Some people can neither hear speech nor see sign language. A loan service for deafblind people wants a soft glove that passes on what is said around its wearer as short buzzes on the skin. A phone listens and sends a braille-like code by Bluetooth, and the glove spells it out on one hand. The wearer still reads, cooks and holds a cane with that hand, so the fingertips stay bare, the palm stays free of hard parts and the joints bend as usual.

Each glove is made to its wearer's measures and worn daily for months. It gets sweaty, is caught in coat sleeves, and is washed cool by hand. Whatever cannot be wetted comes off first, by touch alone. The service's own technician changes tired batteries. A fault must never leave the hand buzzing.

This is a premium aid: reliability comes before price. The maker is a small workshop for wearable electronics. It can pay for simple hand moulds but no production tooling, and it accepts skilled handwork on every unit.

| Need | Target or limit |
|---|---|
| Yearly volume | 100 |
| Separate buzzing points | 6, at least 25 mm apart |
| Buzz frequency | 200 to 300 Hz |
| Pulse length in the code | 10 to 60 ms |
| Total mass | 90 g at most |
| Hard parts on the forearm, length along the arm | 65 mm at most |
| Forearm girth to fit | 160 to 210 mm |
| Movement left free | wrist bent 90 degrees, full fist |
| Use per charge | 4 h of ordinary conversation |
| Charging | USB-C, 5 V |
| Force to part wet from dry | 15 N at most |
| Snag on any hard part | 20 N |
| Buzzing stops after a lost command | within 0.5 s |
| Battery change | no soldering |

## Design

**Six dots that can be told apart**

A braille cell has six dots, so I need six sources of vibration, and the palm has to stay free. That puts them on the back of the hand and its thumb edge: thumb base, thumb, index, middle metacarpal, ring and little finger. The closest pair, ring and little, lie 28 mm apart with the fingers spread.

A flat coin motor would stand on a finger like a button. A slim coreless motor, 3.4 mm across and 12.7 long, lies along a bone and disappears in a rib of a knitted glove. At 16,000 rpm it gives 267 Hz without gearing. Its half-round tungsten weight shakes with about 0.25 N (about 0.2 g, its centre 0.44 mm off the axis, at 1,676 rad/s).

The shake reaches the skin only if something presses the motor down harder than it kicks. Glue and straps would irritate, so the glove itself does it. The hand is knitted 8 percent under the wearer's measures, which gives 0.048 N per mm of cloth. Over a casing 15 mm long, with the cloth falling away at 45 degrees on both sides, that is 2 × 0.048 × 15 × 0.71 = 1.0 N. The digits are knitted only 5 percent under, to spare the circulation. For the ring finger I estimate 0.65 N, because the casing's own bulk stretches the cloth there.

The glove is one seamless rib knit of nylon and elastane, from cuff to open finger hems. A plain knit lining, sewn in along the grooves, turns the ribs into closed channels.

**Wires that survive a fist**

Conductive thread is the obvious choice and loses at once. At 100 Ω/m, a third of a metre there and back costs as much as the running motor's own 33 Ω. I use flex litz, 60 strands of 0.02 mm, coiled round two Vectran fibres in an elastane braid. Both wires of the index yarn together lose about 0.1 V, so the motor gets 3.2 V from a 3.3 V rail, inside its 2.5 to 3.6 V.

Bending wrist and fingers together asks for about 47 mm more path. A straight run would have to stretch by more than a quarter each time. Instead the six yarns lie in a shared bight in an unsewn pocket at the wrist, and an elastane loop draws it back. The ring yarn has least slack, 39 mm. The missing 8 mm over 170 is 5 percent of stretch, which the coils take at about 30 of the 250 MPa their strands bear without end. The fibres come taut only at 64 percent.

**Hard parts on a round arm**

The electronics need two stacked boards of 49 × 21 mm, a 30 × 20 cell and a 35 × 21 power board. End to end that is 114 mm against a limit of 65. Side by side they take 62 mm before any walls, a flat box on a round arm about 75 wide. I split them into three pods on an elastic strap, 54, 44 and 40 mm long and each 26 × 12. The longest hard part is then the dock under the centre pod, at 56 mm.

The centre pod has the drivers and the radio, because twelve motor conductors arrive there and only slim links can run between pods. The cell goes on the thumb's side. Charger, switch and USB-C socket go on the other.

Each pod is threaded on the strap like a buckle, through two closed slots and over a 3.5 mm stud. Clips would be quicker to fit, but a snag could open them. With 20 N along the strap the stud bends at about 10 MPa (20 N × 2 mm on a 3.5 mm section). With 20 N outward on one bar alone, 33.6 mm long, the 5 × 1.8 bars of the side pods see about 33 MPa and the centre pod's 4 × 1.8 bars 42 MPa, counting the slots' lead-ins and ignoring the help from their built-in ends. Elastic alone would let a pull reach the links, so a stay of coated nylon, 32 × 0.5, is bonded and stitched under the pods.

**On and off by feel**

A latched plug with twelve contacts is hard to align by touch. I use a spring-pin connector between magnets of 5 × 3 × 2. Twice as long, they would pull 10 N a pair, and a straight pull would take 17 to 21 N against a limit of 15. Two pairs at 6 N each, less 12 pins at 0.25 N, hold with 9 N. Levered from an end or a side, the pod lifts at about 4 N, and the strap adds up to 4. The two ends have opposite poles, and the centre pod's stud sits off the middle, so the pod goes on one way round.

The dock is sewn to a leather pad on the cuff. It is 5 mm high because the pod's bars hang 4.1 below its floor, need 0.3 of air and leave 0.6 of dock under them. The yarns' ends are soldered, tied round two posts and potted in a well beneath, so no copper lies bare in the wash.

**Power**

All six motors at 96 mA, plus logic, take 0.6 A at 3.3 V, or 2.2 W from the cell after converter losses. Starting together they draw 1.1 A (3.3 V over 18 Ω each). A 250 mAh cell rated 5 C gives 1.25 A. A timer cuts the motors' common return 0.1 s after the controller last asked for a pulse.

**Making a hundred a year**

Moulds for six housing halves, a dock and a casing are out of reach at this volume, so those are printed in resin. Bases print floor down and lids crown down, which keeps supports off the lips and barbs that have to fit. Lids snap on: square hooks on one long side, 45 degree ramps on the other, and a slot for a blade. The grommets on the links are the exception. They have to grip a braid, so a small hand mould forms them in TPU directly on it. Strap, stay and pad are cut flat by laser. Motors, connectors, magnets, cell, switch and tapes are bought.

Order matters most in the harness. Motors go into their casings and are sealed, and the yarns are braided. They are then soldered and potted in the dock, and every motor is run before it meets the glove. The casings, 5.1 mm across with their braid, pass through the pad's opening and the cuff's 12 mm eyelet into their places in the knit. Then the lining is sewn in, and pad and dock are sewn on. The pods are finished on the bench and the strap is threaded last.

To change a cell, the technician opens two lids, lifts the controller board, unplugs the lead and pulls the cell out by its ribbon. The link and its grommets come out with the cell, so each spare is stocked with its own.

**Against the brief**

- Six points, 25 mm apart: met with the fingers spread, 28 mm at the closest. Closed fingers bring ring and little nearer together, so that pose is to be tested, and under 25 mm the little finger's casing must move back.
- Frequency: not shown. 267 Hz at 3 V becomes about 285 Hz at 3.2 V, 5 percent under the limit; the spread between motors is to be tested and the drive trimmed to it.
- Pulses of 10 to 60 ms: to be tested. The weight alone needs about 6 ms to reach speed at 0.05 mN m, so the shortest pulses are in doubt and may need a quicker motor.
- Mass: met by estimate, 75 g against 90.
- Length on the forearm: met, 56 mm.
- Girth 160 to 210 mm: to be tested on arms. The strap should close on 150 to 220, but its inner end is trimmed for arms under 170.
- Wrist and fist: to be tested. It depends on the bight sliding freely and on its elastane loop, still to be sized and drawn.
- Four hours: not shown. At a guessed mean of 55 mA a new cell gives 220 of its 250 mAh. A cell worn to 80 percent lasts 3.6 h, so the technician changes it at 90 percent, when its 225 mAh still give 4.1 h. That mean must be measured, and a larger cell fitted if it is higher.
- USB-C charging: met, at 5 V and up to 1 A.
- Parting force: met on paper. A straight pull takes 9 N, and 13 with the strap's help (2 × 6 − 3 + 4). Levered from an end or a side it is 4 to 8 N by calculation, to be measured. Before release the straight pull and the pins' contact when a sleeve catches the pod must be tested.
- Snag of 20 N: to be tested. The cell pod's round corners thin one leg of each of its bars; that leg's stress must be worked out first, and the resin chosen for it.
- Stop after a lost command: to be tested. The timer is set to 0.1 s, and the rotor then runs down by itself.
- Never left buzzing by a fault: not shown. A controller that keeps asking gets past the timer, and so does a motor's shorted transistor for as long as any pulses are asked for; the driver board needs a cut-off for both.
- Battery change without soldering: met, with spares that come with their link.
- Months of sweat and washing, and taking off by touch alone: to be tested with wearers before release.
- Cost: not costed.

Three weak spots stay open. A potted yarn cannot be repaired, so a dead motor costs the harness, which the loan service has yet to agree to. The lids have no gasket, so only varnish (not in the model yet), brushed on the soldered boards with connectors and switch masked, keeps sweat off them; if that fails in test, the lids need one. And the glove fits one person, so only the wristband can be lent on, with a new strap if the old one was trimmed.

design.py (build123d, millimetres) builds the pieces and their assembly, and ends with product, the parts list, where each made piece names the folder of its shop programs. Its other words: bodies: what moves as one, the first standing still; joins: how the copies of a body hold; joints: a tree, each at 0 in the pose drawn; holds_by: the pair that keeps a setting, or hand, or load; stops: copies that meet at the end of a range; cables: drawn only; order: each copy with the way it comes from, and how far; show: about six seconds of the product at work; stands: false if it is held, hung or bolted down; mounted: what a wall, door or bench holds; prop: only held or worked on; yearly: how many are made in a year; spec: the ratings, loads, sizes and flows of such a product; drives: what moves each axis. Part 1 of 2:

FILE: design.py
import functools
import math
from bisect import bisect
from itertools import accumulate

from build123d import *


# ---- The glove. Its frame: x along the forearm from the wrist, y toward the thumb, z = 0 through the middle of arm and fingers.
WORN = Pos(0, 0, 22.3) * Rot(0, 5, 0)  # the arm slopes to the fingertips
KNIT, OUTSIDE = 0.4, 1.0  # the cloth, and how far its face lies off the sections below, so that it sets in the grooves
INSIDE = OUTSIDE - KNIT
# It is drawn as worn, with the skin SKIN_PRESS into it. It is knitted to the wearer's measures, each zone KNIT_UNDER smaller than the skin, and pulls KNIT_PULL N a mm times its stretch.
# Only cuff and hand have the elastic inlay: 0.048 N a mm, 14 mmHg on the wrist. The digits and their hems have none: 0.016 N a mm, 15 mmHg at most.
# A casing (15 long, the cloth falling 45 degrees to both sides) is pressed on with 1 N on the hand. On the ring finger its own bulk doubles the stretch just there: 0.65 N, 23 mmHg. It shakes with 0.25 N
KNIT_UNDER, KNIT_PULL, SKIN_PRESS = {"hand": 0.08, "digit": 0.05}, {"hand": 0.55, "digit": 0.3}, 0.15
RIBS, RIB_HIGH, RIB_FADED, RIB_ROUND = 4, 1.3, 0.4, 0.25  # ribs along each digit, at most a quarter as high as wide
FINE_HIGH, CUFF_RIBS, HEM_RIBS = 0.3, 60, 28
HEM_LONG, HEM_LEAN, HEM_ROOT = 10, 0.2, 4  # a hem's ends are a little oblique, and it swells out of the finger over HEM_ROOT
HEM_SECTIONS = {"Thumb": (15.4, 17), "Index": (15.8, 13.8), "Middle": (16, 14.2), "Ring": (15.6, 13.4), "Little": (15.2, 12.4)}  # each hem's width and depth
THUMB_SEAM = 1.1  # the ridge at the root of the thumb's hem, as a share of its section; it stands out on the side away from the fingers
KNIFE_D, KNIFE_POINT, HEM_OVER = 20, 118, 1.1  # the round knife that takes the waste off a hem's bound-off edge, and how far its shoulder stops short; the edge so slopes inward
SPREAD = -24  # the fingers' hems lie square to this heading, the thumb's along it
FINGERS = Rot(0, 0, SPREAD)
# Where each hem starts, along that heading and across it, its turn, and which way it leans
HEMS = {"Thumb": (42, 90, 90, -1), "Index": (113, 75, 0, 1), "Middle": (138, 54, 0, 1), "Ring": (140, 29, 0, 1), "Little": (128, -7.5, 0, -1)}

# Each digit from wrist to hem: the two edges of its ribs (x, y, z on the little finger's side, then on the thumb's), the crown between them, and the swell of each flank.
DIGITS = {
    "Thumb": [(13, 28, 10.5, 13, 36.5, 3.5, 1, 3, 1), (26, 35.5, 12.5, 23.5, 47.5, 4, 1.5, 4, 1.2), (43, 39.5, 10.5, 35, 58.5, 4, 2.5, 4, 1.3), (58, 47, 5.5, 47.5, 64.5, 4, 4, 2.5, 1.3), (70.5, 55.5, 4.2, 59.5, 68.5, 4, 3.6, 1.5, 1.3)],
    "Index": [(13, 13, 15, 13, 29, 10, 0.8, 4, 3), (26, 15.5, 17.3, 26, 35.5, 12.5, 0.9, 4, 4), (42, 16, 17.5, 42, 39, 11, 1.2, 4, 4), (58, 16.5, 16.5, 58, 38, 8, 1.8, 4, 5.5), (72, 16, 15.5, 72, 34.5, 7, 2, 4, 2.2),
              (86, 14.5, 13, 87, 32, 6, 2.5, 4, 1.5), (101, 13, 7.5, 104, 30, 4.5, 4, 2, 1.3), (115, 13.5, 4.2, 120, 28.5, 4, 3.6, 1.3, 1.3)],
    "Middle": [(13, -5, 15, 13, 13, 15, 0.6, 4, 4), (26, -5.5, 17.3, 26, 15.5, 17.3, 0.7, 4, 4), (42, -5.5, 17.5, 42, 16, 17.5, 0.7, 4, 4), (58, -6, 17, 58, 16.5, 16.5, 0.8, 4, 4), (72, -7, 16, 72, 16, 15.5, 1, 4, 4),
               (85, -8, 14, 86, 14.5, 13, 1.5, 4, 4), (100, -9, 9, 102, 10.5, 7.5, 3.5, 2.5, 2), (115, -10.5, 5, 119, 6, 4.5, 4.5, 1.3, 1.3), (130, -12.5, 4, 135, 3, 4, 3.8, 1.3, 1.3)],
    "Ring": [(13, -19.5, 11, 13, -5, 15, 0.7, 3, 4), (26, -25, 13.3, 26, -5.5, 17.3, 0.8, 4, 4), (42, -27, 13.8, 42, -5.5, 17.5, 0.8, 4, 4), (58, -28.5, 13, 58, -6, 17, 0.9, 4, 4), (72, -29.5, 11.5, 72, -7, 16, 1, 4, 4),
             (84, -29.5, 8.5, 85, -8, 14, 1.8, 2.5, 4), (97, -29.5, 5, 100, -11.5, 9, 3.5, 1.3, 2.5), (111, -32.5, 4.2, 115, -17, 4.5, 4.3, 1.3, 1.3), (123, -35, 4, 128, -21, 4, 3.6, 1.3, 1.3)],
    "Little": [(13, -29.5, 3.5, 13, -19.5, 11, 1, 1, 3), (26, -41, 4, 26, -25, 13.3, 1.3, 1, 4), (42, -46, 4, 42, -27, 13.8, 1.6, 1.2, 4), (58, -48.5, 4, 58, -28.5, 13, 1.8, 1.2, 4), (72, -50, 4, 72, -29.5, 11.5, 2, 1.2, 4),
               (83, -51.5, 4, 86, -33, 7.5, 3, 1.3, 2.5), (93, -55.5, 4, 99, -42, 4, 3.8, 1.3, 1.3), (102, -60, 3.8, 108.5, -48, 3.8, 3.3, 1.3, 1.3)],
}
# The forearm and the cuff on it: x, its two sides, underside and top
CUFF = [(-160, -49.3, 44.3, -26.3, 24.3), (-135, -46.8, 42.3, -25, 23), (-116, -45, 41, -24, 22), (-100, -44, 40.5, -23, 21.5), (-88, -42, 39.5, -21.5, 21), (-74, -38.5, 38.5, -20.5, 21), (-40, -35.5, 38, -20, 21),
        (-27, -32, 37, -19.5, 21), (-12, -28, 36.5, -18.5, 20), (0, -27, 37, -18, 19), (8, -29.5, 39.5, -18, 18.5), (14, -33.5, 43, -17.8, 18.5), (18, -36.3, 45.5, -17.3, 18.5), (22, -37, 46.5, -16, 17.6), (26, -35.5, 45.5, -14, 15.8), (30, -32, 42, -11, 13)]
CUFF_FULL = 2.4  # 2 would be an ellipse
CUFF_END, CUFF_HEM, BAND_FROM, BAND_TO, BAND_HIGH = -110, 10, 9, 18, 0.5  # the cuff's welt and the wrist band stand so far proud
BAND_RIDGES, RIDGE_HIGH, WELT_SLOPE = 3, 0.3, 1.5  # the courses round the wrist band; the length over which welt and band rise
BEAD_LONG, BEAD_HIGH = 1.5, 0.5  # the cast-on course stands out of the welt's edge
CHANNEL_WIDE, CHANNEL_HIGH = 27, 0.8  # the plain channel that takes the yarns to the dock
# The lining closes the ribs of the back and the cuff's channel from inside, so that no yarn or casing lies bare and each yarn slides in a channel of its own
LINING_FROM, LINING_TO, LINING_THUMB, LINING_LOW = -56, 111, 88, -3  # its ends along the fingers' heading and across it, and its lower edge
LINING_SUNK, POCKET, POCKET_FROM, POCKET_TO = 0.15, 1.55, -38, 40  # how far it hangs under the grooves, and under the wrist, where the yarns' slack lies in one unsewn pocket
DIP, DIP_WIDE = 0.9, 18  # the pocket is deeper within this of the cuff's top, where the yarns pass under the channel's edges
FINGERTIPS = {"Thumb": 11, "Index": 13, "Middle": 14.5, "Ring": 13, "Little": 16.5}  # how far the wearer's stand out of the hems


def ramp(value, start, end):
    """A smooth step from 0 at start to 1 at end."""
    t = max(0, min(1, (value - start) / (end - start)))
    return t * t * (3 - 2 * t)


def between(rows, s):
    """The row at s, counted in rows, on curves through the given ones that never overshoot them."""
    k = max(0, min(int(s), len(rows) - 2))
    t, rate = s - k, lambda i: [b - a for a, b in zip(rows[i], rows[i + 1])]
    slope = lambda i: [2 * p * q / (p + q) if p * q > 0 else 0 for p, q in zip(rate(max(i - 1, 0)), rate(min(i, len(rows) - 2)))]
    return [(1 + 2 * t) * (1 - t) ** 2 * a + t * (1 - t) ** 2 * p + t * t * (3 - 2 * t) * b + t * t * (t - 1) * q for a, b, p, q in zip(rows[k], rows[k + 1], slope(k), slope(k + 1))]


def row_at(rows, x):
    """The row whose first number is x."""
    low, high = 0, len(rows) - 1
    for _ in range(30):
        low, high = ((low + high) / 2, high) if between(rows, (low + high) / 2)[0] < x else (low, (low + high) / 2)
    return between(rows, low)


def grown(loops, by):
    """Closed loops of points, one a section, each grown in its own plane until the skin through them lies `by` further out: a size, or a function of the point."""
    out = []
    for k, loop in enumerate(loops):
        ahead, behind, count = loops[min(k + 1, len(loops) - 1)], loops[max(k - 1, 0)], len(loop)
        axis = sum((loop[i - 1].cross(loop[i]) for i in range(count)), Vector()).normalized()
        out.append([])
        for i, p in enumerate(loop):
            a, b = (p - loop[i - 1]).cross(axis).normalized(), (loop[(i + 1) % count] - p).cross(axis).normalized()
            normal, run = (a + b).normalized(), ahead[i] - behind[i]
            out[-1].append(p + normal * ((by(p) if callable(by) else by) * math.hypot(1, normal.dot(run) / axis.dot(run)) / normal.dot(a)))
    return out


def skin(loops, corners, ruled=False):
    """A solid through closed loops of points; it has a crease along each of the points named in corners."""
    spans = list(zip(corners, [*corners[1:], corners[0] + len(loops[0])]))
    steps = [sum((loop[i] - loop[i - 1]).length for loop in loops) / len(loops) for i in range(len(loops[0]))] * 2
    return Solid.make_loft([Wire([Edge.make_spline((loop * 2)[a:b + 1], parameters=[0, *accumulate(steps[a + 1:b + 1])]) for a, b in spans]) for loop in loops], ruled)


def smooth(loops):
    """A solid without creases through closed loops of points."""
    steps = [sum((loop[i % len(loop)] - loop[i - 1]).length for loop in loops) for i in range(1, len(loops[0]) + 1)]
    return Solid.make_loft([Wire([Edge.make_spline(loop, periodic=True, parameters=[0, *accumulate(steps)])]) for loop in loops])


def swell(k, steps):
    """A rib's section: how much of its height it has at step k."""
    return 1 - (2 * (k % steps) / steps - 1) ** 2


def hem_place(name):
    u, v, turn, lean = HEMS[name]
    return FINGERS * Pos(u, v, 0) * Rot(0, 0, turn) * Rot(90 - 90 * lean, 0, 0)


def knife_place(name):
    return hem_place(name) * Pos(HEM_LONG + HEM_OVER, (HEM_LONG + HEM_OVER) * HEM_LEAN, 0)


def on_hem(name, x, y=0, z=0):
    """The point x along a hem, y to the thumb's side of its middle and z above it."""
    lean = HEMS[name][3]
    return (hem_place(name) * Pos(x, x * HEM_LEAN + y * lean, z * lean)).position


def digit_rows(name):
    """A digit's rows with the ribs' height, run out to the section of its hem and on into it."""
    def at_hem(x, size):
        wide, deep = HEM_SECTIONS[name]
        a, b = (on_hem(name, x, side * size * (wide / 2 - 1.2), size * 3.6) for side in (-1, 1))
        return (*a, *b, size * (deep / 2 - 3.6), 1.3 * size, 1.3 * size, RIB_FADED)
    return [(*row, RIB_HIGH if k else RIB_FADED) for k, row in enumerate(DIGITS[name])] + [at_hem(0, 0.96), at_hem(8, 0.6)]


def on_arch(row, f, lift=0.0, palm=False):
    """The point a fraction f across a digit's ribs, lifted off the floor of their grooves."""
    def base(f):
        a, b = Vector(row[:3]), Vector(row[3:6])
        across = (b - a).normalized()
        up = (Vector(0, 0, 1) - across * across.Z).normalized()
        half = 2 * math.atan(2 * row[6] / (b - a).length)
        radius, angle = (b - a).length / 2 / math.sin(half), half * (2 * f - 1)
        p = (a + b) / 2 + (across * math.sin(angle) + up * (math.cos(angle) - math.cos(half))) * radius
        return Vector(p.X, p.Y, -6.6 * (p.Z / 6.6) ** 0.78) if palm else p  # the palm is flatter than the back
    way, ahead = (base(f + 0.01) - base(f - 0.01)).normalized(), Vector(row[4] - row[1], row[0] - row[3], 0).normalized()
    return base(f) + ahead.cross(way) * (-lift if palm else lift)


@functools.cache
def digit(name, wall):
    """The form of one digit and its strip of the hand, or with wall the outside of the cloth on it."""
    rows, steps, loops = digit_rows(name), 4 * RIBS, []
    for k in range(2 * len(rows) - 1):
        row = between(rows, k / 2)
        high = lambda side: min(row[9], RIB_ROUND * (on_arch(row, 1 / RIBS, 0, side) - on_arch(row, 0, 0, side)).length)
        back, palm = ([on_arch(row, -0.01 + 1.02 * i / steps, high(side) * swell(i, 4), side) for i in range(steps + 1)] for side in (False, True))
        across = Vector(row[3] - row[0], row[4] - row[1], 0).normalized()
        flank = lambda a, b, out: [a + (b - a) * q + out * (4 * q * (1 - q)) for q in (0.12, 0.3, 0.5, 0.7, 0.88)]
        loops.append(back + flank(back[-1], palm[-1], across * row[8]) + palm[::-1] + flank(palm[0], back[0], across * -row[7]))
    return skin(grown(loops, wall), [start + 4 * i for start in (0, steps + 6) for i in range(1, RIBS)])


def oval(row, count, full, start=0.0):
    """Points at even steps round an oval section (x, y0, y1, z0, z1), from `start` on the thumb's side of its top to as far on the other."""
    x, y0, y1, z0, z1 = row
    power = lambda v: math.copysign(abs(v) ** (2 / full), v)
    fine = [Vector(x, (y0 + y1) / 2 + (y1 - y0) / 2 * power(math.sin(t)), (z1 if math.cos(t) > 0 else -z0) * power(math.cos(t))) for t in (k * math.pi / 180 for k in range(361))]
    run = [0, *accumulate((b - a).length for a, b in zip(fine, fine[1:]))]
    spots = [(min(bisect(run, s := start + (run[-1] - 2 * start) * k / count), 360) - 1, s) for k in range(count + bool(start))]
    return [fine[i] + (fine[i + 1] - fine[i]) * ((s - run[i]) / (run[i + 1] - run[i])) for i, s in spots]


def ribbed(loop, count):
    """The loop with every second of its first points raised to a fine rib's crest."""
    middle = sum(loop, Vector()) / len(loop)
    crest = lambda i: (loop[(i + 1) % len(loop)] - loop[i - 1]).cross(Vector(1, 0, 0)).normalized()
    return [p + crest(i) * math.copysign(FINE_HIGH, crest(i).dot(p - middle)) if i % 2 and i < 2 * count else p for i, p in enumerate(loop)]


def channel_rise(x):
    """The yarn channel along the cuff's top runs out at the wrist band."""
    return ramp(x, BAND_FROM, BAND_FROM - 14)


def cuff_loop(x, fine=False):
    """The cuff's section at x, plain or in fine rib."""
    _, y0, y1, _, z1 = row = row_at(CUFF, x)
    loop = oval(row, 2 * CUFF_RIBS if fine else 40, CUFF_FULL, CHANNEL_WIDE / 2)
    for f in (-0.93, -0.8, -0.55, 0, 0.55, 0.8, 0.93):
        round_top, flat_top = z1 - (z1 - loop[0].Z) * abs(f) ** CUFF_FULL, z1 + CHANNEL_HIGH - 5 * max(0, abs(f) - 0.6) ** 2
        loop.append(Vector(x, (y0 + y1) / 2 + f * CHANNEL_WIDE / 2, round_top + (flat_top - round_top) * channel_rise(x)))
    return ribbed(loop, CUFF_RIBS) if fine else loop


def stations(x0, x1, step):
    count = round(abs(x1 - x0) / step)
    return [x0 + (x1 - x0) * k / count for k in range(count + 1)]


def sleeve(xs, wall, fine=False):
    """The cuff's form through its sections at xs, grown by wall."""
    return skin(grown([cuff_loop(x, fine) for x in xs], wall), list(range(0, 2 * CUFF_RIBS + 1, 2)) if fine else [0, 20, 40])


def welt(profile, wall):
    """A plain ring of the cuff, as rows of x and how far it stands proud there, grown by wall."""
    loops = grown([cuff_loop(x) for x, _ in profile], lambda p: min(profile, key=lambda row: abs(row[0] - p.X))[1])
    return skin(grown(loops, wall), [0, 20, 40], True)


def on_cuff(row, turn, lift):
    """The point of a section that lies so many degrees from the cuff's top toward the thumb, lifted off its plain oval."""
    x, y0, y1, _, z1 = row
    power = lambda v: math.copysign(abs(v) ** (2 / CUFF_FULL), v)
    return Vector(x, (y0 + y1) / 2 + ((y1 - y0) / 2 + lift) * power(math.sin(math.radians(turn))), (z1 + lift) * power(math.cos(math.radians(turn))))


# ---- Haptic yarns: a motor in a printed casing
CAN_D, CAN_LONG, MOTOR_LONG, SHAFT_D, WEIGHT_R, WEIGHT_LONG = 3.4, 8.7, 12.7, 0.7, 1.4, 3.2
CAN_REAR = -6
CASING_D, NOSE_D, CASING_REAR, CASING_TAPER, CASING_NOSE, CAN_BORE, COLLAR_BORE, COLLAR_LONG = 4.8, 2, -7.5, 7, 9, 3.6, 3.1, 0.25
SEAL_TAIL, BRAID, BRAID_END, YARN_D, LITZ_D, LITZ_PITCH, FIBRE_D, FIBRE_PITCH = -10.5, 0.15, 11.5, 1.4, 0.25, 0.85, 0.15, 0.4
# In the elastic braid the two Vectran fibres spiral on FIBRE_PITCH, and the two litz wires are coiled round them on LITZ_PITCH. The fibres close on each other and come taut
# at 64 % of stretch; the wires would close on them only at 147 %. Each wire is a flex litz of STRANDS hard silver-copper strands, good for some 250 MPa without end
SPIRAL_PITCH, STRANDS, STRAND_D = 0.9, 60, 0.02
# Slack: in the wrist's pocket the six yarns lie nested in a bight toward the little finger's side. It pays out as the hand bends, and an elastane loop round its crest draws it back.
# Free length and slack against the travel: index 175 and 49, ring 170 and 39, little 161 and 41, for the 47 of wrist and fist; back 134 and 46, for the 30 of a wrist bent 90 degrees;
# thumb 154 and 51, thumb base 118 and 51. The cores so stretch by 5 % at most (30 MPa in a strand), and by 29 % (190 MPa) if the bight stuck fast
BIGHT_X, BIGHT_CREST, BIGHT_LEGS, YARN_BEND = -12.5, -23, 17, 4.5  # the middle of the bundle: along the arm, round it from its top, and between its two legs; the tightest bend
BIGHT_FROM = {"thumb base": 36, "thumb": 30, "index": 24, "back": 12, "ring": 0, "little": -4}  # how far round the arm each yarn turns into it
BULGE = [(-12, 0), (-8, 1.4), (7, 1.4), (11, 0)]  # the knit, which each casing stretches out, lies BULGE_ROUND off this line
BULGE_ROUND = 1.2
# The digit, the rib counted from the little finger's side, how far along the hand
MOTORS = {"thumb": ("Thumb", 3, 50, 1.7), "index": ("Index", 3, 85, 1.8), "back": ("Middle", 2, 58, 1.6), "ring": ("Ring", 1, 97, 1.7), "little": ("Little", 1, 78, 1.2)}
THUMB_BASE = Pos(15.5, 44.6, 4) * Rot(0, 0, 30) * Rot(-70, 0, 0)  # the sixth stands out of the wrist band, and lies flat on the ball of the thumb
PUCKER, PUCKER_LONG, PUCKER_R, PUCKER_END = Pos(14, 46.3, 4) * Rot(0, 0, 15), 10, 3.8, 1.2  # over it the wrist band puckers into a lump, which tapers toward the thumb
ALL_MOTORS = ["thumb base", *MOTORS]

# ---- The wristband. Its frame lies on the arm's axis under the centre pod.
BAND = Pos(-59, -1.5, 0) * Rot(0, 0, 3)
PAD_Z, PAD, PAD_LONG, PAD_WIDE = 22.8, 1.0, 58, 30
DOCK_LONG, DOCK_WIDE, DOCK_ROUND, DOCK_HIGH, SADDLE = 56, 28, 7, 5, 2.5  # the pod sits on the dock's ends; the saddle between them stays clear of the strap
EYELET_X, EYELET_D, EYELET_SLOT = 21, 12, 11  # where the yarns leave cuff and pad; the casings of the finished harness pass through it
# The dock's well, open below, in which the yarns' ends are potted: its rear end, the foot of its ramp, its front end and its width; the posts that the fibres are tied round
WELL_REAR, WELL_RAMP, WELL_FRONT, WELL_WIDE, ANCHOR_AT, ANCHOR_D = -1, 13, 19.5, 11.8, (1.2, 3), 1.8
LANE, POTTED_Z, POTTED_END = 1.5, 24.65, 8  # the yarns side by side in the channel, and where they end, each ahead of its two pins
STRAP, STRAP_WIDE, STRAP_AHEAD = 1.5, 33, 5
# The stay, coated nylon that neither stretches nor frays, is bonded and stitched to the strap's inner face under all three pods. It binds the window and the studs' holes,
# takes the whole pull past them (20 N in donning), and keeps the pods' spacing, so that the links take none
STAY, STAY_WIDE, STAY_PAST = 0.5, STRAP_WIDE - 1, 10  # its edges clear the slots' round corners, and it ends so far beyond the side pods' studs
# The strap closes at 144 to 222 unstretched; arms of 150 to 220 measure 162 to 229 over glove, dock and bars, so it is stretched on all of them, to 5 N at most.
# Its inner end is trimmed for arms under 170. It is drawn as cut, closed without stretch; the wearer draws the hook further along the tape
TAPE, TAPE_WIDE = 0.7, 30
TAIL_END, TAPE_END, HOOK_FROM, HOOK_END = 19, -18, 17, 9.5  # along their flats: the strap's inner end and the loop tape's other end, the hook tape's start and the strap's outer end
# Each pod is threaded on the strap like a buckle: through two closed slots, which pass the taped ends too, and over a stud between them, which is pressed into a tight hole of strap and stay.
# The stud, or one bar alone, bears a snag of 20 N. Eased off the studs, the strap draws out for washing
SLOT, SLOT_WIDE, BAR, STUD_D, STUD_HOLE, STUD_LONG, BAR_ROOM = STRAP + TAPE + 0.1, STRAP_WIDE + 0.6, 1.8, 3.5, 3.3, 3.3, 0.3
SLOT_ROUND, MOUTH_DEEP, MOUTH_SLOPE = 1, 0.3, 30  # the slots' round corners, where the bars bend hardest, and the lead-in at each mouth
CENTRE_BARS, SIDE_BARS, CENTRE_STUD = (10, 4), (7.5, 5), -10  # the bars' places across the pod and their width; the centre pod's stud, off the strap's middle, is the dock's key too
RIDE, LAP = SLOT - STAY, STRAP + 2 * TAPE  # a pod's floor, and the strap's outer turn, above its inner face
SEAT_Z = PAD_Z + PAD + DOCK_HIGH - RIDE
CELL_ROLL, CELL_OFF, CELL_ALONG, CELL_AHEAD = 25, 30.5, 19.5, 2  # side pods: lean, distance of the strap under them, and place along it and along the arm
POWER_ROLL, POWER_OFF, POWER_ALONG = -76, 38.4, -3.5
SLOPE_ROLL, SLOPE_OFF = -22, 30
# The strap's flats round the arm: lean, distance of the inner face, and the radius that leads to the next. It is set to this shape
LAP_FLATS = [(215, 29.1, 30), (190, 22.7, 25), (180, 21.6, 30)]
POD_FLATS = [(CELL_ROLL, CELL_OFF, 5), (0, SEAT_Z, 5), (SLOPE_ROLL, SLOPE_OFF, 5), (POWER_ROLL, POWER_OFF, 6)]
TAPE_FLATS, HOOK_FLATS = [*LAP_FLATS, (140, 33.3, 16), (100, 41.4, 6)], [(roll - 360, off + LAP, r + LAP) for roll, off, r in LAP_FLATS[:2]]
STRAP_FLATS = TAPE_FLATS + POD_FLATS + HOOK_FLATS
LOOP_SEAM_X, LOOP_SEAM_WIDE, LOOP_SEAM_DEEP, LOOP_SEAM_FROM, LOOP_SEAM_TO = 5, 0.6, 0.25, 0.7, 0.9  # the crease down the strap's arch, from that share of its crown to that of its outer slope
POD_WIDE, POD_HIGH, CENTRE_LONG, CELL_POD_LONG, POWER_POD_LONG, CENTRE_ROUND, SIDE_ROUND = 26, 12, 54, 44, 40, 6, 8
PARTING, EDGE, SIDE_EDGE = 3.5, 1.2, 2
WALL, FLOOR, ROOF, LIP, LIP_HIGH, PLAY = 1.3, 1.2, 1.9, 0.8, 2.6, 0.15  # the roof bears a thumb's 100 N
RIM, SIDE, SEAM, CEILING = WALL + PLAY + LIP, POD_WIDE / 2, 0.25, POD_HIGH - ROOF
BARB, BARB_LONG, BARB_Z, OVERTRAVEL = 0.4, 4, PARTING + 1.2, 0.2  # the lids' snaps; foam lifts each lid against them, and it can be pressed so much further to latch
CENTRE_SNAPS, SIDE_SNAPS = (-9, 9), (-5.5, 5.5)
PRY_LONG, PRY_HIGH, PRY_DEEP = 11, 3.2, 0.6  # the recess in the centre lid's side runs down to the parting
BLADE_WIDE, BLADE_HIGH, PRY_BLADE, POWER_BLADE_X = 3, 0.8, 5, 10  # slots through the lids' walls: a blade twists between lid and rim, and the lip behind keeps it out
CREASE_Y, CREASE_LONG, CREASE_WIDE, VENT_D = 10, 34, 0.8, 0.8  # the crease along the cell lid's far edge, and the vent in it
STITCH_D, STITCH_PITCH, THREAD, DOCK_SEWN = 1.2, 3, 0.4, (25.3, 8)  # a pair of sewing holes with a groove for the thread, and its place in each corner of the dock
LINK_WIDE, LINK_THICK, LINK_WALL, WIRE_D, WIRE_PITCH = 4.5, 1.5, 0.3, 0.6, 0.8  # fine-stranded AWG 28 in a flat braid
# A grommet is moulded through the braid and round the wires at both ends of each link. It drops in behind a wall of the pod's base, which takes any pull before plug or solder
GROMMET_WIDE, GROMMET_LONG, GROMMET_HIGH, GROMMET_ROOM, GROMMET_SUNK = 8.5, 2.5, 2.7, 0.3, 0.4
LINK_GIVE = 4.5  # the cell link slides out so far first: 3.9 are used as the band bends 25 degrees more round the smallest arm
CHEEK_Y, CHEEK_LONG, CHEEK_TOP, HORN_Y, HORN_LONG, HORN_TOP = 9.5, 12, 7, 10.25, 18, 9.6  # the walls that hold the cell link's grommets in the centre pod and in the cell's
NOTCH, NOTCH_HIGH, LOOP_GAP, WINDOW_PLAY = LINK_WIDE + 0.4, LINK_THICK + 0.4, 1.5, 1

# ---- Electronics, all
PIN_PITCH, PIN_D, PIN_HOLE, PINS = 2.0, 0.55, 0.8, 6  # spring-pin connector; its two rows run along the strap, so that their window takes only 6 of its width
CONTACT_LONG, CONTACT_WIDE, CONTACT_ROUND, CONTACT_HIGH, CONTACT_PROUD, CONTACT_SUNK, TAIL = 13.2, 5, 1, 4.3, 1.0, 0.3, 0.8
# At each end a magnet in the pod faces one in the dock, with opposite poles at the two ends. Each is glued into a deeper pocket against a shim, so that pod and dock seat first whatever the print does.
# A pair pulls 6 N (4.3 if they stood 0.25 further apart). Less the pins' 3 N that leaves 9 N (5.6), and it takes 4.2 N (2.5) under an end or side to lift the pod. The strap, on the pod's bars, adds up to 4 N
MAGNET_X, MAGNET_LONG, MAGNET_WIDE, MAGNET_HIGH, MAGNET_SUNK, MAGNET_POCKET = 24, 5, 3, 2, 0.05, 2.25
CONTACT_SEAT = DOCK_HIGH + CONTACT_PROUD - CONTACT_HIGH  # above the dock's underside
BOARD, BOARD_WIDE, BOARD_LONG, DRIVER_Z, STACK_HIGH = 0.8, 21, 49, 3.2, 3.5
BOARD_INSET, LEG_OUT, PEG_OUT, PEG_ROOM = (POD_WIDE - BOARD_WIDE) / 2, 0.6, 2, OVERTRAVEL + 0.3  # legs and pegs stand out of their boards; the lids clear the pegs by PEG_ROOM
CONTROL_Z = DRIVER_Z + BOARD + STACK_HIGH
POSTS, POST_D, PEG_D, PEG_PLAY = [(x, y) for x in (-21.5, 21.5) for y in (-7.5, 7.5)], 4.4, 2.4, 0.3
RADIO_X, RADIO_LONG, RADIO_WIDE, RADIO_HIGH = 15.4, 16, 10, 2.2
STACK_AT, STACK_PITCH, STACK_WIDE, STACK_HOLE, STACK_PIN, HEADER_HIGH, HEADER_MATE = (-20.5, 0), 1.27, 3.2, 0.65, 0.4, 1.0, 1.9
STACK_NETS = ["+3V3", "LEVEL", "PWM1", "PWM2", "PWM3", "PWM4", "PWM5", "PWM6", "EN", "GND", "CHG", "GND"]
LINK_NETS = ["+3V3", "CHG", "NTC", "GND", "VBAT"]
LEAD_AT, LEAD_Z = (13.6, -3.5), FLOOR - GROMMET_SUNK + GROMMET_HIGH / 2  # the power link comes in at this height, and is soldered into the driver board from below
CELL_SOCKET_AT, POWER_SOCKET_AT, CELL_LEAD_Z = (-1.5, -4.5), (0, 4.4), 5.6  # 8 of slack wire lie between the cell's plug and its grommet
SOCKET_FACE, SOCKET_DEEP, SOCKET_HIGH, SOCKET_AXIS, PLUG_IN, PLUG_OUT, PLUG_HIGH, PLUG_TIGHT = 1.5, 2.8, 1.75, 0.95, 2, 1.6, 1.5, 0.04  # Hirose DF52, 0.8 pitch, held by friction
POWER_BOARD, POWER_LONG, POWER_Z, POWER_POSTS, TONGUE_X, TONGUE_WIDE = 1.0, 35, 2.2, [(-14.8, -0.5), (9, -7.5), (9, 7.5)], 18.5, 11
USB_X, USB_LONG, USB_WIDE, USB_HIGH = 16.3, 6.8, 8.94, 3.26  # USB Type-C receptacle
USB_LEGS = [(USB_X + x, y) for x in (-3, 0.8) for y in (-4.32, 4.32)]
SWITCH_AT, SWITCH_TRAVEL, KNOB, KNOB_Z = (0, -7.8), 2, 2, 2.3
SWITCH_LEGS = [(-4.1, 1.5), (-2, 0.9), (0, 0.9), (2, 0.9), (4.1, 1.5)]
LAMP_AT, LAMP_D, LAMP_Z, LAMP_PITCH = (-10.5, -5.2), 3, 2, 2.54
CHARGE_LAMP_AT, CHARGE_WINDOW = (13.5, -6.8), 1.6
CELL_LONG, CELL_WIDE, CELL_THICK, CELL_WIRE_Z, CELL_TAB_Z = 30, 20, 5, 8.2, 7.2
RIBBON_X, RIBBON_WIDE, RIBBON, RIBBON_TAIL = 5, 8, 0.2, 9  # it runs under the cell, and its tail lies on top: a pull lifts the cell out
FOAM, FOAM_LONG, FOAM_WIDE, FOAM_X, FOAM_SQUEEZE = 2, 8, 16, -11, 0.65  # squeezed by a third

CENTRE_POD = Pos(0, 0, SEAT_Z + RIDE)
CELL_POD = Rot(-CELL_ROLL, 0, 0) * Pos(CELL_AHEAD, CELL_ALONG, CELL_OFF + RIDE)
POWER_POD = Rot(-POWER_ROLL, 0, 0) * Pos(STRAP_AHEAD, POWER_ALONG, POWER_OFF + RIDE)
BOTTOM = (Align.CENTER, Align.CENTER, Align.MIN)


def on_rib(name, rib, x, lift):
    """The point in the middle of a rib that lies x along the hand."""
    rows, f, low, high = digit_rows(name), (rib + 0.5) / RIBS, 0, len(DIGITS[name])
    for _ in range(16):
        s = (low + high) / 2
        low, high = (s, high) if on_arch(between(rows, s), f).X < x else (low, s)
    return on_arch(between(rows, s), f, lift)


@functools.cache
def motor_place(motor):
    if motor not in MOTORS:
        return THUMB_BASE
    name, rib, x, lift = MOTORS[motor]
    rear, front = on_rib(name, rib, x - 7, lift), on_rib(name, rib, x + 7, lift)
    way = (front - rear).normalized()
    return Plane((rear + front) / 2, x_dir=way, z_dir=Vector(0, 0, 1) - way * way.Z).location


def slab(long, wide, corner, high):
    """A plate with round corners that stands on z = 0."""
    plan = Face.make_rect(long, wide)
    return Solid.extrude(plan.fillet_2d(corner, plan.vertices()), (0, 0, high))


def turned(outline):
    """The solid that an outline of (x, radius) sweeps about x."""
    return Solid.revolve(Face(Wire.make_polygon(outline)), 360, Axis.X)


@functools.cache
def bulge(wall):
    """Where the knit swells over a casing."""
    r, (a, b, c, d) = BULGE_ROUND + wall - INSIDE, (Vector(p) for p in BULGE)
    off = lambda p, q: (q - p).normalized().rotate(Axis.Z, 90) * r
    line = Wire([Edge.make_tangent_arc(a - (r, 0), (0, 1), a + off(a, b)), Edge.make_line(a + off(a, b), b + off(a, b)), Edge.make_tangent_arc(b + off(a, b), b - a, b + off(b, c)), Edge.make_line(b + off(b, c), c + off(b, c)),
                 Edge.make_tangent_arc(c + off(b, c), c - b, c + off(c, d)), Edge.make_line(c + off(c, d), d + off(c, d)), Edge.make_tangent_arc(d + off(c, d), d - c, d + (r, 0)), Edge.make_line(d + (r, 0), a - (r, 0))])
    return Rot(-90, 0, 0) * Solid.revolve(Face(line), 360, Axis.X)


def pucker(wall):
    rear, front, side = PUCKER_R + wall - INSIDE, PUCKER_END + wall - INSIDE, Vector(0, 1).rotate(Axis.Z, -math.degrees(math.asin((PUCKER_R - PUCKER_END) / PUCKER_LONG)))
    a, b, tip = side * rear, side * front + (PUCKER_LONG, 0), Vector(PUCKER_LONG + front, 0)
    line = Wire([Edge.make_tangent_arc((-rear, 0), (0, 1), a), Edge.make_line(a, b), Edge.make_tangent_arc(b, b - a, tip), Edge.make_line(tip, (-rear, 0))])
    return PUCKER * Rot(180, 0, 0) * Solid.revolve(Face(line), 360, Axis.X)


def hem_form(name, wall, past):
    """A digit's hem in fine rib; it runs on by past."""
    wide, deep = HEM_SECTIONS[name]
    sizes = [(-HEM_ROOT, 0.72), *[(-1.5, THUMB_SEAM), (-0.5, THUMB_SEAM)] * (name == "Thumb"), (1, 1), (HEM_LONG + HEM_OVER + past, 1)]
    loops = [ribbed(oval((x, x * HEM_LEAN - (size - min(size, 1) / 2) * wide, x * HEM_LEAN + min(size, 1) * wide / 2, -size * deep / 2, size * deep / 2), 2 * HEM_RIBS, 2), HEM_RIBS) for x, size in sizes]
    return hem_place(name) * skin(grown(loops, wall), list(range(0, 2 * HEM_RIBS, 2)), True)


def glove_form(wall, past=0):
    """The ribbed cuff with its welt, the ridged wrist band, the five digits with their hems, and the motors' bulges. It runs on by past at each opening."""
    inner, sunk = CUFF_END + CUFF_HEM, -0.8
    hem = welt([(CUFF_END - past, BAND_HIGH + BEAD_HIGH), (CUFF_END + BEAD_LONG, BAND_HIGH + BEAD_HIGH), (CUFF_END + BEAD_LONG + WELT_SLOPE, BAND_HIGH), (inner - WELT_SLOPE, BAND_HIGH), (inner, sunk)], wall)
    ridges = [(x, BAND_HIGH + RIDGE_HIGH * (k % 2)) for k, x in enumerate(stations(BAND_FROM, BAND_TO, (BAND_TO - BAND_FROM) / (2 * BAND_RIDGES)))]
    wrist = welt([(BAND_FROM - WELT_SLOPE, sunk), *ridges, (BAND_TO + WELT_SLOPE, sunk)], wall)
    cuff = sleeve(stations(inner - 4, BAND_FROM + 2, 5), wall, True).fuse(hem, wrist)
    hand = sleeve(stations(BAND_FROM + 3, CUFF[-1][0], 2), wall).fuse(*(digit(name, wall).fuse(hem_form(name, wall, past)) for name in DIGITS))
    return hand.fuse(cuff).fuse(*(motor_place(m) * bulge(wall) for m in ALL_MOTORS)).fuse(pucker(wall))


def make_hand():
    with BuildPart() as part:
        add(glove_form(OUTSIDE))
        add(glove_form(INSIDE, 2), mode=Mode.SUBTRACT)
        knife = turned([(-KNIFE_D / 2 / math.tan(math.radians(KNIFE_POINT / 2)), 0), (0, KNIFE_D / 2), (1, KNIFE_D / 2), (1, 0)])
        add([knife_place(name) * knife for name in HEMS], mode=Mode.SUBTRACT)
        with Locations(BAND * Pos(EYELET_X, 0, PAD_Z)):
            Cylinder(EYELET_D / 2, 4, mode=Mode.SUBTRACT)
    return part.part


def sunk(x):
    """How far the lining hangs under the grooves at x."""
    return LINING_SUNK + POCKET * ramp(x, POCKET_TO, POCKET_TO - 14)


def dip(x, y):
    """How much deeper the pocket is at x, y."""
    return DIP * ramp(x, BAND_FROM, 0) * ramp(abs(y), 2 * DIP_WIDE, DIP_WIDE)


def bare_sections(name, wall, ply):
    """One digit without its ribs, grown by wall: its sections from the wrist to the hem's edge, and those of the fingertip. Its back leaves room for the yarns, and for a ply so thick."""
    wide, deep = HEM_SECTIONS[name]
    rows, spots, loops, flatter = digit_rows(name), (0.96, 0.8, 0.6, 0.4, 0.2, 0.04), [], 0.7 if name == "Thumb" else 0.15
    for k in range(2 * len(DIGITS[name]) - 1):
        row = between(rows, k / 2)
        across, back = Vector(row[3] - row[0], row[4] - row[1], 0).normalized(), lambda f: on_arch(row, f, -sunk(on_arch(row, f).X) - ply)
        flank = lambda f, out: [on_arch(row, f, 0, True) * (1 - q) + (back(f) if q > 0.5 else on_arch(row, f)) * q + out * (4 * q * (1 - q)) for q in (0.18, 0.5, 0.82)]
        loops.append(flank(1, across * (row[8] - flatter)) + [back(f) for f in spots] + flank(0, across * (flatter - row[7]))[::-1] + [on_arch(row, f, 0, True) for f in spots[::-1]])
    ring = lambda x, size, more: [on_hem(name, x, (wide / 2 + more) * size * math.cos(t), (deep / 2 + more) * size * math.sin(t)) for t in (k * math.pi / 9 for k in range(-1, 17))]
    tip = [ring(HEM_LONG + FINGERTIPS[name] * f, size, wall) for f, size in ((0.25, 0.9), (0.5, 0.8), (0.75, 0.64), (0.9, 0.45), (0.97, 0.27), (1, 0.11))]
    return grown(loops + [ring(x, size, 0) for x, size in ((0, 0.96), (HEM_LONG / 2, 1), (HEM_LONG, 0.98))], wall), tip


def bare_digit(name, wall, ply):
    covered, tip = bare_sections(name, wall, ply)
    return smooth(covered + tip)


def bare_arm(x0, wall, ply):
    """The forearm from x0 to the wrist, grown by wall. Its top leaves room for the yarns, and for a ply so thick."""
    def room(p):
        _, y0, y1, _, _ = row_at(CUFF, p.X)
        channel = (POCKET - CHANNEL_HIGH) * ramp(abs(p.Y - (y0 + y1) / 2), CHANNEL_WIDE / 2 + 5, CHANNEL_WIDE / 2 - 3) * (p.Z > 0)
        return max(channel, (POCKET + dip(p.X, p.Y)) * ramp(p.X, POCKET_FROM, POCKET_FROM + 12) * ramp(p.Z + 4 * ramp(p.X, BAND_FROM + 2, BAND_FROM - 4), 1, 7)) + ply * ramp(p.Z, LINING_LOW - 4, LINING_LOW) * ramp(p.X, LINING_FROM - 16, LINING_FROM)
    loops = [oval(row_at(CUFF, x), 48, CUFF_FULL) for x in stations(x0, CUFF[-1][0], 4)]
    return smooth(grown(grown(loops, lambda p: -room(p)), wall))


def lining_form(wall):
    """The bare hand, with a trough under each casing, turned square to the fingers' heading."""
    hand = bare_arm(LINING_FROM - 34, wall, 0).fuse(*(bare_digit(name, wall, 0) for name in DIGITS))
    return FINGERS.inverse() * hand.cut(*(motor_place(m) * bulge(2 * INSIDE - wall) for m in ALL_MOTORS))


def make_lining():
    """The channels' inner ply."""
    with BuildPart() as part:
        add(lining_form(INSIDE))
        add(Solid.make_box(LINING_TO - LINING_FROM, LINING_THUMB + 100, 50, Plane((LINING_FROM, -100, LINING_LOW))), mode=Mode.INTERSECT)
        add(lining_form(INSIDE - KNIT), mode=Mode.SUBTRACT)
    return part.part


def make_wearer():
    """The wearer's hand and forearm, which the glove is worn on."""
    with BuildPart() as part:
        add(bare_arm(CUFF[0][0], INSIDE + SKIN_PRESS, KNIT))
        add([bare_digit(name, INSIDE + SKIN_PRESS, KNIT) for name in DIGITS])
    return part.part


def make_motor():
    with BuildPart() as part:
        add(turned([(CAN_REAR, 0), (CAN_REAR, CAN_D / 2), (CAN_REAR + CAN_LONG, CAN_D / 2), (CAN_REAR + CAN_LONG, SHAFT_D / 2 + 0.02), (CAN_REAR + 1, SHAFT_D / 2 + 0.02), (CAN_REAR + 1, 0)]))
    return part.part


def make_rotor():
    with BuildPart() as part:
        with BuildSketch(Plane.YZ.offset(CAN_REAR + MOTOR_LONG)):
            Circle(SHAFT_D / 2)
        extrude(amount=1.05 - MOTOR_LONG)
        with BuildSketch(Plane.YZ.offset(CAN_REAR + CAN_LONG + 0.5)):  # the tungsten weight
            Circle(WEIGHT_R)
            split(bisect_by=Plane.XZ)
            Circle(0.65)
        extrude(amount=WEIGHT_LONG)
    return part.part


def make_casing():
    """A seat for the can, a collar that stops it, and a closed nose in which the weight turns 0.4 clear."""
    collar, tip = CAN_REAR + CAN_LONG, CAN_REAR + MOTOR_LONG
    with BuildPart() as part:
        with BuildSketch():
            Polygon((CASING_REAR, CAN_BORE / 2 + 0.1), (CASING_REAR + 0.3, CAN_BORE / 2), (collar, CAN_BORE / 2), (collar, COLLAR_BORE / 2), (collar + COLLAR_LONG, COLLAR_BORE / 2), (collar + COLLAR_LONG, CAN_BORE / 2),
                    (tip, CAN_BORE / 2), (tip + 0.8, 0.6), (tip + 0.8, 0), (CASING_NOSE, 0), (CASING_NOSE, NOSE_D / 2), (CASING_TAPER, CASING_D / 2), (CASING_REAR, CASING_D / 2), align=None)
        revolve(axis=Axis.X)
    return part.part


def make_seal():
    """Resin cast round the two litz wires and the knotted ends of the two fibres, which so pull on the casing and not on the solder."""
    with BuildPart() as part:
        add(turned([(CAN_REAR, 0), (CAN_REAR, CAN_BORE / 2), (CASING_REAR + 0.3, CAN_BORE / 2), (CASING_REAR, CAN_BORE / 2 + 0.1), (CASING_REAR, CASING_D / 2), (SEAL_TAIL, YARN_D / 2), (SEAL_TAIL, 0)]))
        with BuildSketch(Plane.YZ):
            with GridLocations(LITZ_PITCH, 0, 2, 1):
                Circle(LITZ_D / 2 + 0.02)
            with GridLocations(0, FIBRE_PITCH, 1, 2):
                Circle(FIBRE_D / 2 + 0.02)
        extrude(amount=SEAL_TAIL, mode=Mode.SUBTRACT)
    return part.part


def make_braid():
    """The braid over casing and seal; it runs on past the nose, where it is tacked to the knit."""
    inside = [(SEAL_TAIL, YARN_D / 2), (CASING_REAR, CASING_D / 2), (CASING_TAPER, CASING_D / 2), (CASING_NOSE, NOSE_D / 2), (CASING_NOSE + 1, YARN_D / 2), (BRAID_END, YARN_D / 2)]
    with BuildPart() as part:
        add(turned(inside + [(x, r + BRAID) for x, r in inside[::-1]]))
    return part.part


def on_flat(roll, off, along=0.0):
    """(y, z) on a flat that leans by roll and lies off from the arm's axis."""
    a = math.radians(roll)
    return off * math.sin(a) + along * math.cos(a), off * math.cos(a) - along * math.sin(a)


def meeting(first, second):
    """(y, z) where two flats meet."""
    turn = math.radians(second[0] - first[0])
    return on_flat(*first[:2], (second[1] - first[1] * math.cos(turn)) / math.sin(turn))


def round_arm(flats, lift, start, end):
    """The centre line that lies lift above those flats, from start along the first to end along the last."""
    flats = [(roll, off + lift, r + lift) for roll, off, r in flats]
    return [(*on_flat(*flats[0][:2], start), 0), *((*meeting(a, b), a[2]) for a, b in zip(flats, flats[1:])), (*on_flat(*flats[-1][:2], end), 0)]


# Centre lines as corners (y, z, radius)
STRAP_LINE = round_arm(STRAP_FLATS, STRAP / 2, TAIL_END, HOOK_END)
STAY_LINE = round_arm(POD_FLATS, -STAY / 2, CELL_ALONG + STAY_PAST, POWER_ALONG - STAY_PAST)
TAPE_LINE = round_arm(TAPE_FLATS, STRAP + TAPE / 2, TAIL_END, TAPE_END)
HOOK_LINE = round_arm(HOOK_FLATS, -TAPE / 2, HOOK_FROM, HOOK_END)
ON_SLOPE, OVER_POD = (SLOPE_ROLL, SLOPE_OFF + 1.5 * STRAP), (POWER_ROLL + 90, POWER_ALONG + POD_WIDE / 2 + STRAP / 2 + 0.1)
LOOP_LINE = [(*on_flat(*ON_SLOPE, -14), 0), (*on_flat(*ON_SLOPE, -7), 2.5), (-15, 38, 2.5), (-34, 37, 22), (*on_flat(*OVER_POD, -53.5), 2.5), (*meeting(OVER_POD, ON_SLOPE), 2.5), (*on_flat(*ON_SLOPE, -16), 0)]
GROMMET_Y, CHEEK_GROMMET_Y, HORN_GROMMET_Y = (y - GROMMET_LONG for y in (SIDE - RIM - PLAY, CHEEK_Y - PLAY, HORN_Y - LINK_GIVE))  # their inner ends, off each pod's middle
LINK_FLOOR, LINK_ENTRY = (0, SEAT_Z + RIDE + LEAD_Z), (POWER_ROLL, POWER_OFF + RIDE + POWER_Z + POWER_BOARD + SOCKET_AXIS)
POWER_LINK = [(-GROMMET_Y, LINK_FLOOR[1], 0), (*meeting(LINK_FLOOR, LINK_ENTRY), 6), (*on_flat(*LINK_ENTRY, POWER_ALONG + GROMMET_Y), 0)]
LINK_PLUG, LINK_CELL = (0, SEAT_Z + RIDE + CELL_LEAD_Z), (CELL_ROLL, CELL_OFF + RIDE + CELL_WIRE_Z)
CELL_LINK = [(CHEEK_GROMMET_Y, LINK_PLUG[1], 0), (*meeting(LINK_PLUG, LINK_CELL), 4), (*on_flat(*LINK_CELL, CELL_ALONG - HORN_GROMMET_Y), 0)]
STUDS = [CELL_POD * Pos(STRAP_AHEAD - CELL_AHEAD, 0), CENTRE_POD * Pos(STRAP_AHEAD + CENTRE_STUD, 0), POWER_POD]


def course(line, off=0.0):
    """The straights and arcs of a centre line, moved off to its left."""
    points, edges = [Vector(p[:2]) for p in line], []
    ways = [(b - a).normalized() for a, b in zip(points, points[1:])]
    left = lambda way: Vector(-way.Y, way.X) * off
    start = points[0] + left(ways[0])
    for corner, (*_, r), before, after in zip(points[1:], line[1:], ways, ways[1:]):
        reach = r * math.tan(math.radians(before.get_angle(after)) / 2)
        a, b = corner - before * reach + left(before), corner + after * reach + left(after)
        edges += [Edge.make_line(start, a), Edge.make_tangent_arc(a, before, b)]
        start = b
    return [*edges, Edge.make_line(start, points[-1] + left(ways[-1]))]


def band(line, thick):
    """The section of a band along a centre line."""
    one, other = course(line, thick / 2), course(line, -thick / 2)
    return Plane.YZ * Face(Wire([*one, Edge.make_line(one[-1] @ 1, other[-1] @ 1), *other[::-1], Edge.make_line(other[0] @ 0, one[0] @ 0)]))


def contact_outline(more=0.0):
    """The plan of the connector's two halves, grown by more all round."""
    plan = Face.make_rect(CONTACT_WIDE + 2 * more, CONTACT_LONG + 2 * more)
    return plan.fillet_2d(CONTACT_ROUND + more, plan.vertices())


def pierced_band(line, thick, wide):
    """A ply of the strap, with the window round the contacts and the holes for the pods' studs"""
    with BuildPart() as part:
        extrude(band(line, thick), wide / 2, dir=(1, 0, 0), both=True)
        extrude(CENTRE_POD * contact_outline(WINDOW_PLAY / 2), -STUD_LONG, mode=Mode.SUBTRACT)
        with Locations([Pos(-STRAP_AHEAD, 0) * stud for stud in STUDS]):
            Cylinder(STUD_HOLE / 2, 2 * STUD_LONG, mode=Mode.SUBTRACT)
    return part.part


def make_strap():
    return pierced_band(STRAP_LINE, STRAP, STRAP_WIDE)


def make_stay():
    return pierced_band(STAY_LINE, STAY, STAY_WIDE)


def run_to(line, y, z):
    """How far along a centre line its nearest point to (y, z) lies."""
    edges = course(line)
    k = min(range(len(edges)), key=lambda i: edges[i].distance_to((y, z)))
    return sum(edge.length for edge in edges[:k]) + (Vector(y, z) - edges[k] @ 0).dot(edges[k] % 0)

def loop_notches():
    """Both ends of the loop are cut back from its front edge to clear the power link: from and to along its length, and the x at which each cut begins."""
    (y0, z0, _), (y1, z1, _), clear = *LOOP_LINE[1:3], LINK_THICK / 2 + LOOP_GAP
    enters = run_to(LOOP_LINE, y0 + (y1 - y0) * (LINK_FLOOR[1] - z0) / (z1 - z0), LINK_FLOOR[1])
    leaves, side = run_to(LOOP_LINE, *meeting(OVER_POD, LINK_ENTRY)), LINK_WIDE / 2 + LOOP_GAP
    return [(0, enters + clear, LEAD_AT[0] - STRAP_AHEAD - side), (leaves - clear, Wire(course(LOOP_LINE)).length, -side)]


def make_loop():
    """The arch of strap over the power pod. It is sewn on by its rear edge's two feet; the power link lies inside it, and slips out at the front"""
    line = Wire(course(LOOP_LINE))
    with BuildPart() as part:
        extrude(band(LOOP_LINE, STRAP), STRAP_WIDE / 2, dir=(1, 0, 0), both=True)
        for start, end, x in loop_notches():
            spots = [(line @ (s / line.length), line % (s / line.length)) for s in stations(start, end, 2.5)]
            spots = [(spots[0][0] - spots[0][1], spots[0][1]), *spots] if start == 0 else [*spots, (spots[-1][0] + spots[-1][1], spots[-1][1])]
            side = lambda off: [p + way.rotate(Axis.Z, 90) * off for p, way in spots]
            extrude(Plane.YZ.offset(x) * Face(Wire.make_polygon(side(STRAP) + side(-STRAP)[::-1])), STRAP_WIDE, dir=(1, 0, 0), mode=Mode.SUBTRACT)
        crown = course(LOOP_LINE, -STRAP / 2)
        corner = crown[5] @ 0 + (crown[4] % 0) * crown[5].radius * math.tan(crown[5].length / crown[5].radius / 2)
        seam = [(p.X, p.Y, r) for p, r in ((crown[4] @ LOOP_SEAM_FROM, 0), (corner, crown[5].radius), (crown[6] @ LOOP_SEAM_TO, 0))]
        extrude(Pos(LOOP_SEAM_X, 0) * band(seam, 2 * LOOP_SEAM_DEEP), LOOP_SEAM_WIDE / 2, dir=(1, 0, 0), both=True, mode=Mode.SUBTRACT)
    return part.part


def make_hook_tape():
    with BuildPart() as part:
        extrude(band(HOOK_LINE, TAPE), TAPE_WIDE / 2, dir=(1, 0, 0), both=True)
    return part.part


def make_loop_tape():
    with BuildPart() as part:
        extrude(band(TAPE_LINE, TAPE), TAPE_WIDE / 2, dir=(1, 0, 0), both=True)
    return part.part


def make_pad():
    with BuildPart() as part:
        with BuildSketch():
            RectangleRounded(PAD_LONG, PAD_WIDE, CENTRE_ROUND + 2)
            with Locations((EYELET_X - 2, 0)):
                RectangleRounded(EYELET_SLOT, EYELET_SLOT, 2, mode=Mode.SUBTRACT)
        extrude(amount=PAD)
    return part.part


def well():
    """The room under the dock's contacts, round its two anchor posts. Upside down on the bench it is a closed dish for the resin"""
    with BuildPart() as part:
        with BuildSketch(Plane.XZ):
            Polygon((WELL_REAR, 0), (WELL_FRONT, 0), (WELL_FRONT, 0.2), (WELL_RAMP, CONTACT_SEAT), (WELL_REAR, CONTACT_SEAT), align=None)
        extrude(amount=WELL_WIDE / 2, both=True)
        with Locations((ANCHOR_AT[0], 0)):
            with GridLocations(0, 2 * ANCHOR_AT[1], 1, 2):
                Cylinder(ANCHOR_D / 2, CONTACT_SEAT, align=BOTTOM, mode=Mode.SUBTRACT)
    return part.part


def magnet_blocks(z, high, more):
    """A block from z up at each magnet's place, larger than it by more all round."""
    return [notch(x, 0, MAGNET_WIDE + 2 * more, z, z + high, MAGNET_LONG + 2 * more) for x in (-MAGNET_X, MAGNET_X)]


def make_dock():
    """The black saddle on the cuff: the strap passes over its middle, the pod sits on its ends, and it carries the contacts."""
    with BuildPart() as part:
        with BuildSketch():
            RectangleRounded(DOCK_LONG, DOCK_WIDE, DOCK_ROUND)
        extrude(amount=DOCK_HIGH)
        chamfer(part.edges().group_by(Axis.Z)[-1], 0.4)
        with Locations((STRAP_AHEAD, 0, SADDLE)):
            Box(SLOT_WIDE, DOCK_WIDE + 2, DOCK_HIGH, align=BOTTOM, mode=Mode.SUBTRACT)
        chamfer(part.edges().filter_by(Axis.X).group_by(Axis.Z)[1], 0.7)
        with BuildSketch(Plane.XY.offset(DOCK_HIGH - SLOT - BAR - BAR_ROOM)):  # room for the pod's bars and stud
            with Locations([(STRAP_AHEAD, side * CENTRE_BARS[0]) for side in (-1, 1)]):
                Rectangle(SLOT_WIDE + 2 * (BAR + BAR_ROOM), CENTRE_BARS[1] + 2 * BAR_ROOM)
            with Locations((STRAP_AHEAD + CENTRE_STUD, 0)):
                Circle(STUD_D / 2 + BAR_ROOM)
        extrude(amount=DOCK_HIGH, mode=Mode.SUBTRACT)
        extrude(Pos(STRAP_AHEAD, 0, CONTACT_SEAT) * contact_outline(PLAY), DOCK_HIGH, mode=Mode.SUBTRACT)
        add([well(), *magnet_blocks(DOCK_HIGH - MAGNET_POCKET, DOCK_HIGH, 0.1)], mode=Mode.SUBTRACT)
        with Locations((0, 0, DOCK_HIGH)):
            with GridLocations(2 * DOCK_SEWN[0], 2 * DOCK_SEWN[1], 2, 2):
                Box(STITCH_D * 0.8, STITCH_PITCH, 2 * THREAD, mode=Mode.SUBTRACT)
                with GridLocations(0, STITCH_PITCH, 1, 2):
                    Hole(STITCH_D / 2)
    return part.part


def lane_of(motor):
    """A yarn's place among the six, from -2.5 on the little finger's side to 2.5 on the thumb's."""
    return 2.5 - ALL_MOTORS.index(motor)


def potted_way(lane):
    """A yarn's last stretch: out of the channel, up through the eyelet and along the well's ramp, to its end in the resin just ahead of its two pins."""
    y, wide, low = lane * LANE, lane * PIN_PITCH, PAD_Z - KNIT - YARN_D / 2 - 0.05
    rise = [(EYELET_X + 7, y, low), (EYELET_X + 3.5, y, low + 0.2), (WELL_FRONT, y, PAD_Z + 0.3), (WELL_RAMP + 3, y + 0.4 * (wide - y), POTTED_Z - 0.6)]
    return rise + [(x, wide, POTTED_Z) for x in (WELL_RAMP - 1, POTTED_END)]


def make_potting():
    """Soft resin in the well. It keeps the wash off the solder joints and grips 8 of each braid, so that no copper is bare and none is bent at a hard edge."""
    with BuildPart() as part:
        add(well())
        with Locations((STRAP_AHEAD, 0, CONTACT_SEAT - TAIL)):
            with GridLocations(PIN_PITCH, PIN_PITCH, 2, PINS):
                Cylinder(PIN_D / 2, TAIL, align=BOTTOM, mode=Mode.SUBTRACT)
        for motor in ALL_MOTORS:
            way = Edge.make_spline([Vector(p) - (0, 0, PAD_Z + PAD) for p in potted_way(lane_of(motor))], [Vector(-1, 0, 0)] * 2)
            add(Solid.sweep(Plane(way @ 0, z_dir=way % 0) * Face(Wire.make_circle(YARN_D / 2 - 0.05)), way), mode=Mode.SUBTRACT)
    return part.part


def make_dock_contacts():
    with BuildPart() as part:
        extrude(contact_outline(), -CONTACT_HIGH)
        chamfer(part.edges().group_by(Axis.Z)[-1], 0.4)
        with BuildSketch():
            with GridLocations(PIN_PITCH, PIN_PITCH, 2, PINS):
                Circle(0.7)
        extrude(amount=-CONTACT_SUNK, mode=Mode.SUBTRACT)
        with Locations((0, 0, -CONTACT_HIGH - TAIL)):
            with GridLocations(PIN_PITCH, PIN_PITCH, 2, PINS):
                Cylinder(PIN_D / 2, TAIL, align=BOTTOM)
    return part.part


def make_spring_pins():
    """The pins are drawn pressed in, as they stand on the dock."""
    high = DRIVER_Z - CONTACT_PROUD
    with BuildPart() as part:
        extrude(contact_outline(), high)
        with Locations((0, 0, -CONTACT_SUNK)):
            with GridLocations(PIN_PITCH, PIN_PITCH, 2, PINS):
                Cylinder(PIN_D / 2, high + BOARD + TAIL, align=BOTTOM)
    return part.part


def make_magnet():
    with BuildPart() as part:
        Box(MAGNET_WIDE, MAGNET_LONG, MAGNET_HIGH, align=BOTTOM)
    return part.part


def wedges(xs, opens, room=0.0):
    """A pod's snaps, each with a 30 degree lead-in: square hooks on one long side, 45 degree ramps on the side that opens. With room, the grooves that take them."""
    root, tip, high, long = SIDE - WALL - PLAY - 0.05, SIDE - WALL + BARB, BARB_Z + 0.1 + room, BARB_LONG + 6 * room
    section = lambda ramp: [(root, BARB_Z - (tip - root) * ramp), (tip + room, BARB_Z + room * ramp), (tip + room, high), (root, high + (tip + room - root) / math.tan(math.radians(30)))]
    return [Solid.extrude(Face(Wire.make_polygon([(x - long / 2, side * y, z) for y, z in section(side == opens)])), (long, 0, 0)) for side in (-1, 1) for x in xs]


def buckle(long, corner, x, bars, stud):
    """Under a pod's floor: two bars that close slots round the strap, whose middle is at x, and the stud between them"""
    y, wide = bars
    with BuildPart() as part:
        with BuildSketch(Plane.XZ.offset(y)) as frame:
            with Locations((x, FLOOR)):
                Rectangle(SLOT_WIDE + 2 * BAR, FLOOR + SLOT + BAR, align=(Align.CENTER, Align.MAX))
            fillet(frame.vertices().group_by(Axis.Y)[0], 1)
            with Locations((x, -SLOT / 2)):
                RectangleRounded(SLOT_WIDE, SLOT, SLOT_ROUND, mode=Mode.SUBTRACT)
        extrude(amount=wide / 2, both=True)
        for side in (-1, 1):  # the slot has a lead-in at both mouths
            with BuildSketch(Plane((x, side * wide / 2 - y, -SLOT / 2 - MOUTH_DEEP), x_dir=(1, 0, 0), z_dir=(0, -side, 0))):
                RectangleRounded(STRAP_WIDE, SLOT, SLOT_ROUND)
            extrude(amount=2 * MOUTH_DEEP, taper=MOUTH_SLOPE, mode=Mode.SUBTRACT)
        mirror(about=Plane.XZ)
        add(Pos(0, 0, -POD_HIGH / 2) * slab(long - 0.2, POD_WIDE - 0.2, corner - 0.1, POD_HIGH), mode=Mode.INTERSECT)
        add(Pos(x + stud, 0) * Rot(0, 90, 0) * turned([(0, 0), (0, STUD_D / 2), (STUD_LONG - 0.5, STUD_D / 2), (STUD_LONG, STUD_D / 2 - 0.5), (STUD_LONG, 0)]))
    return part.part
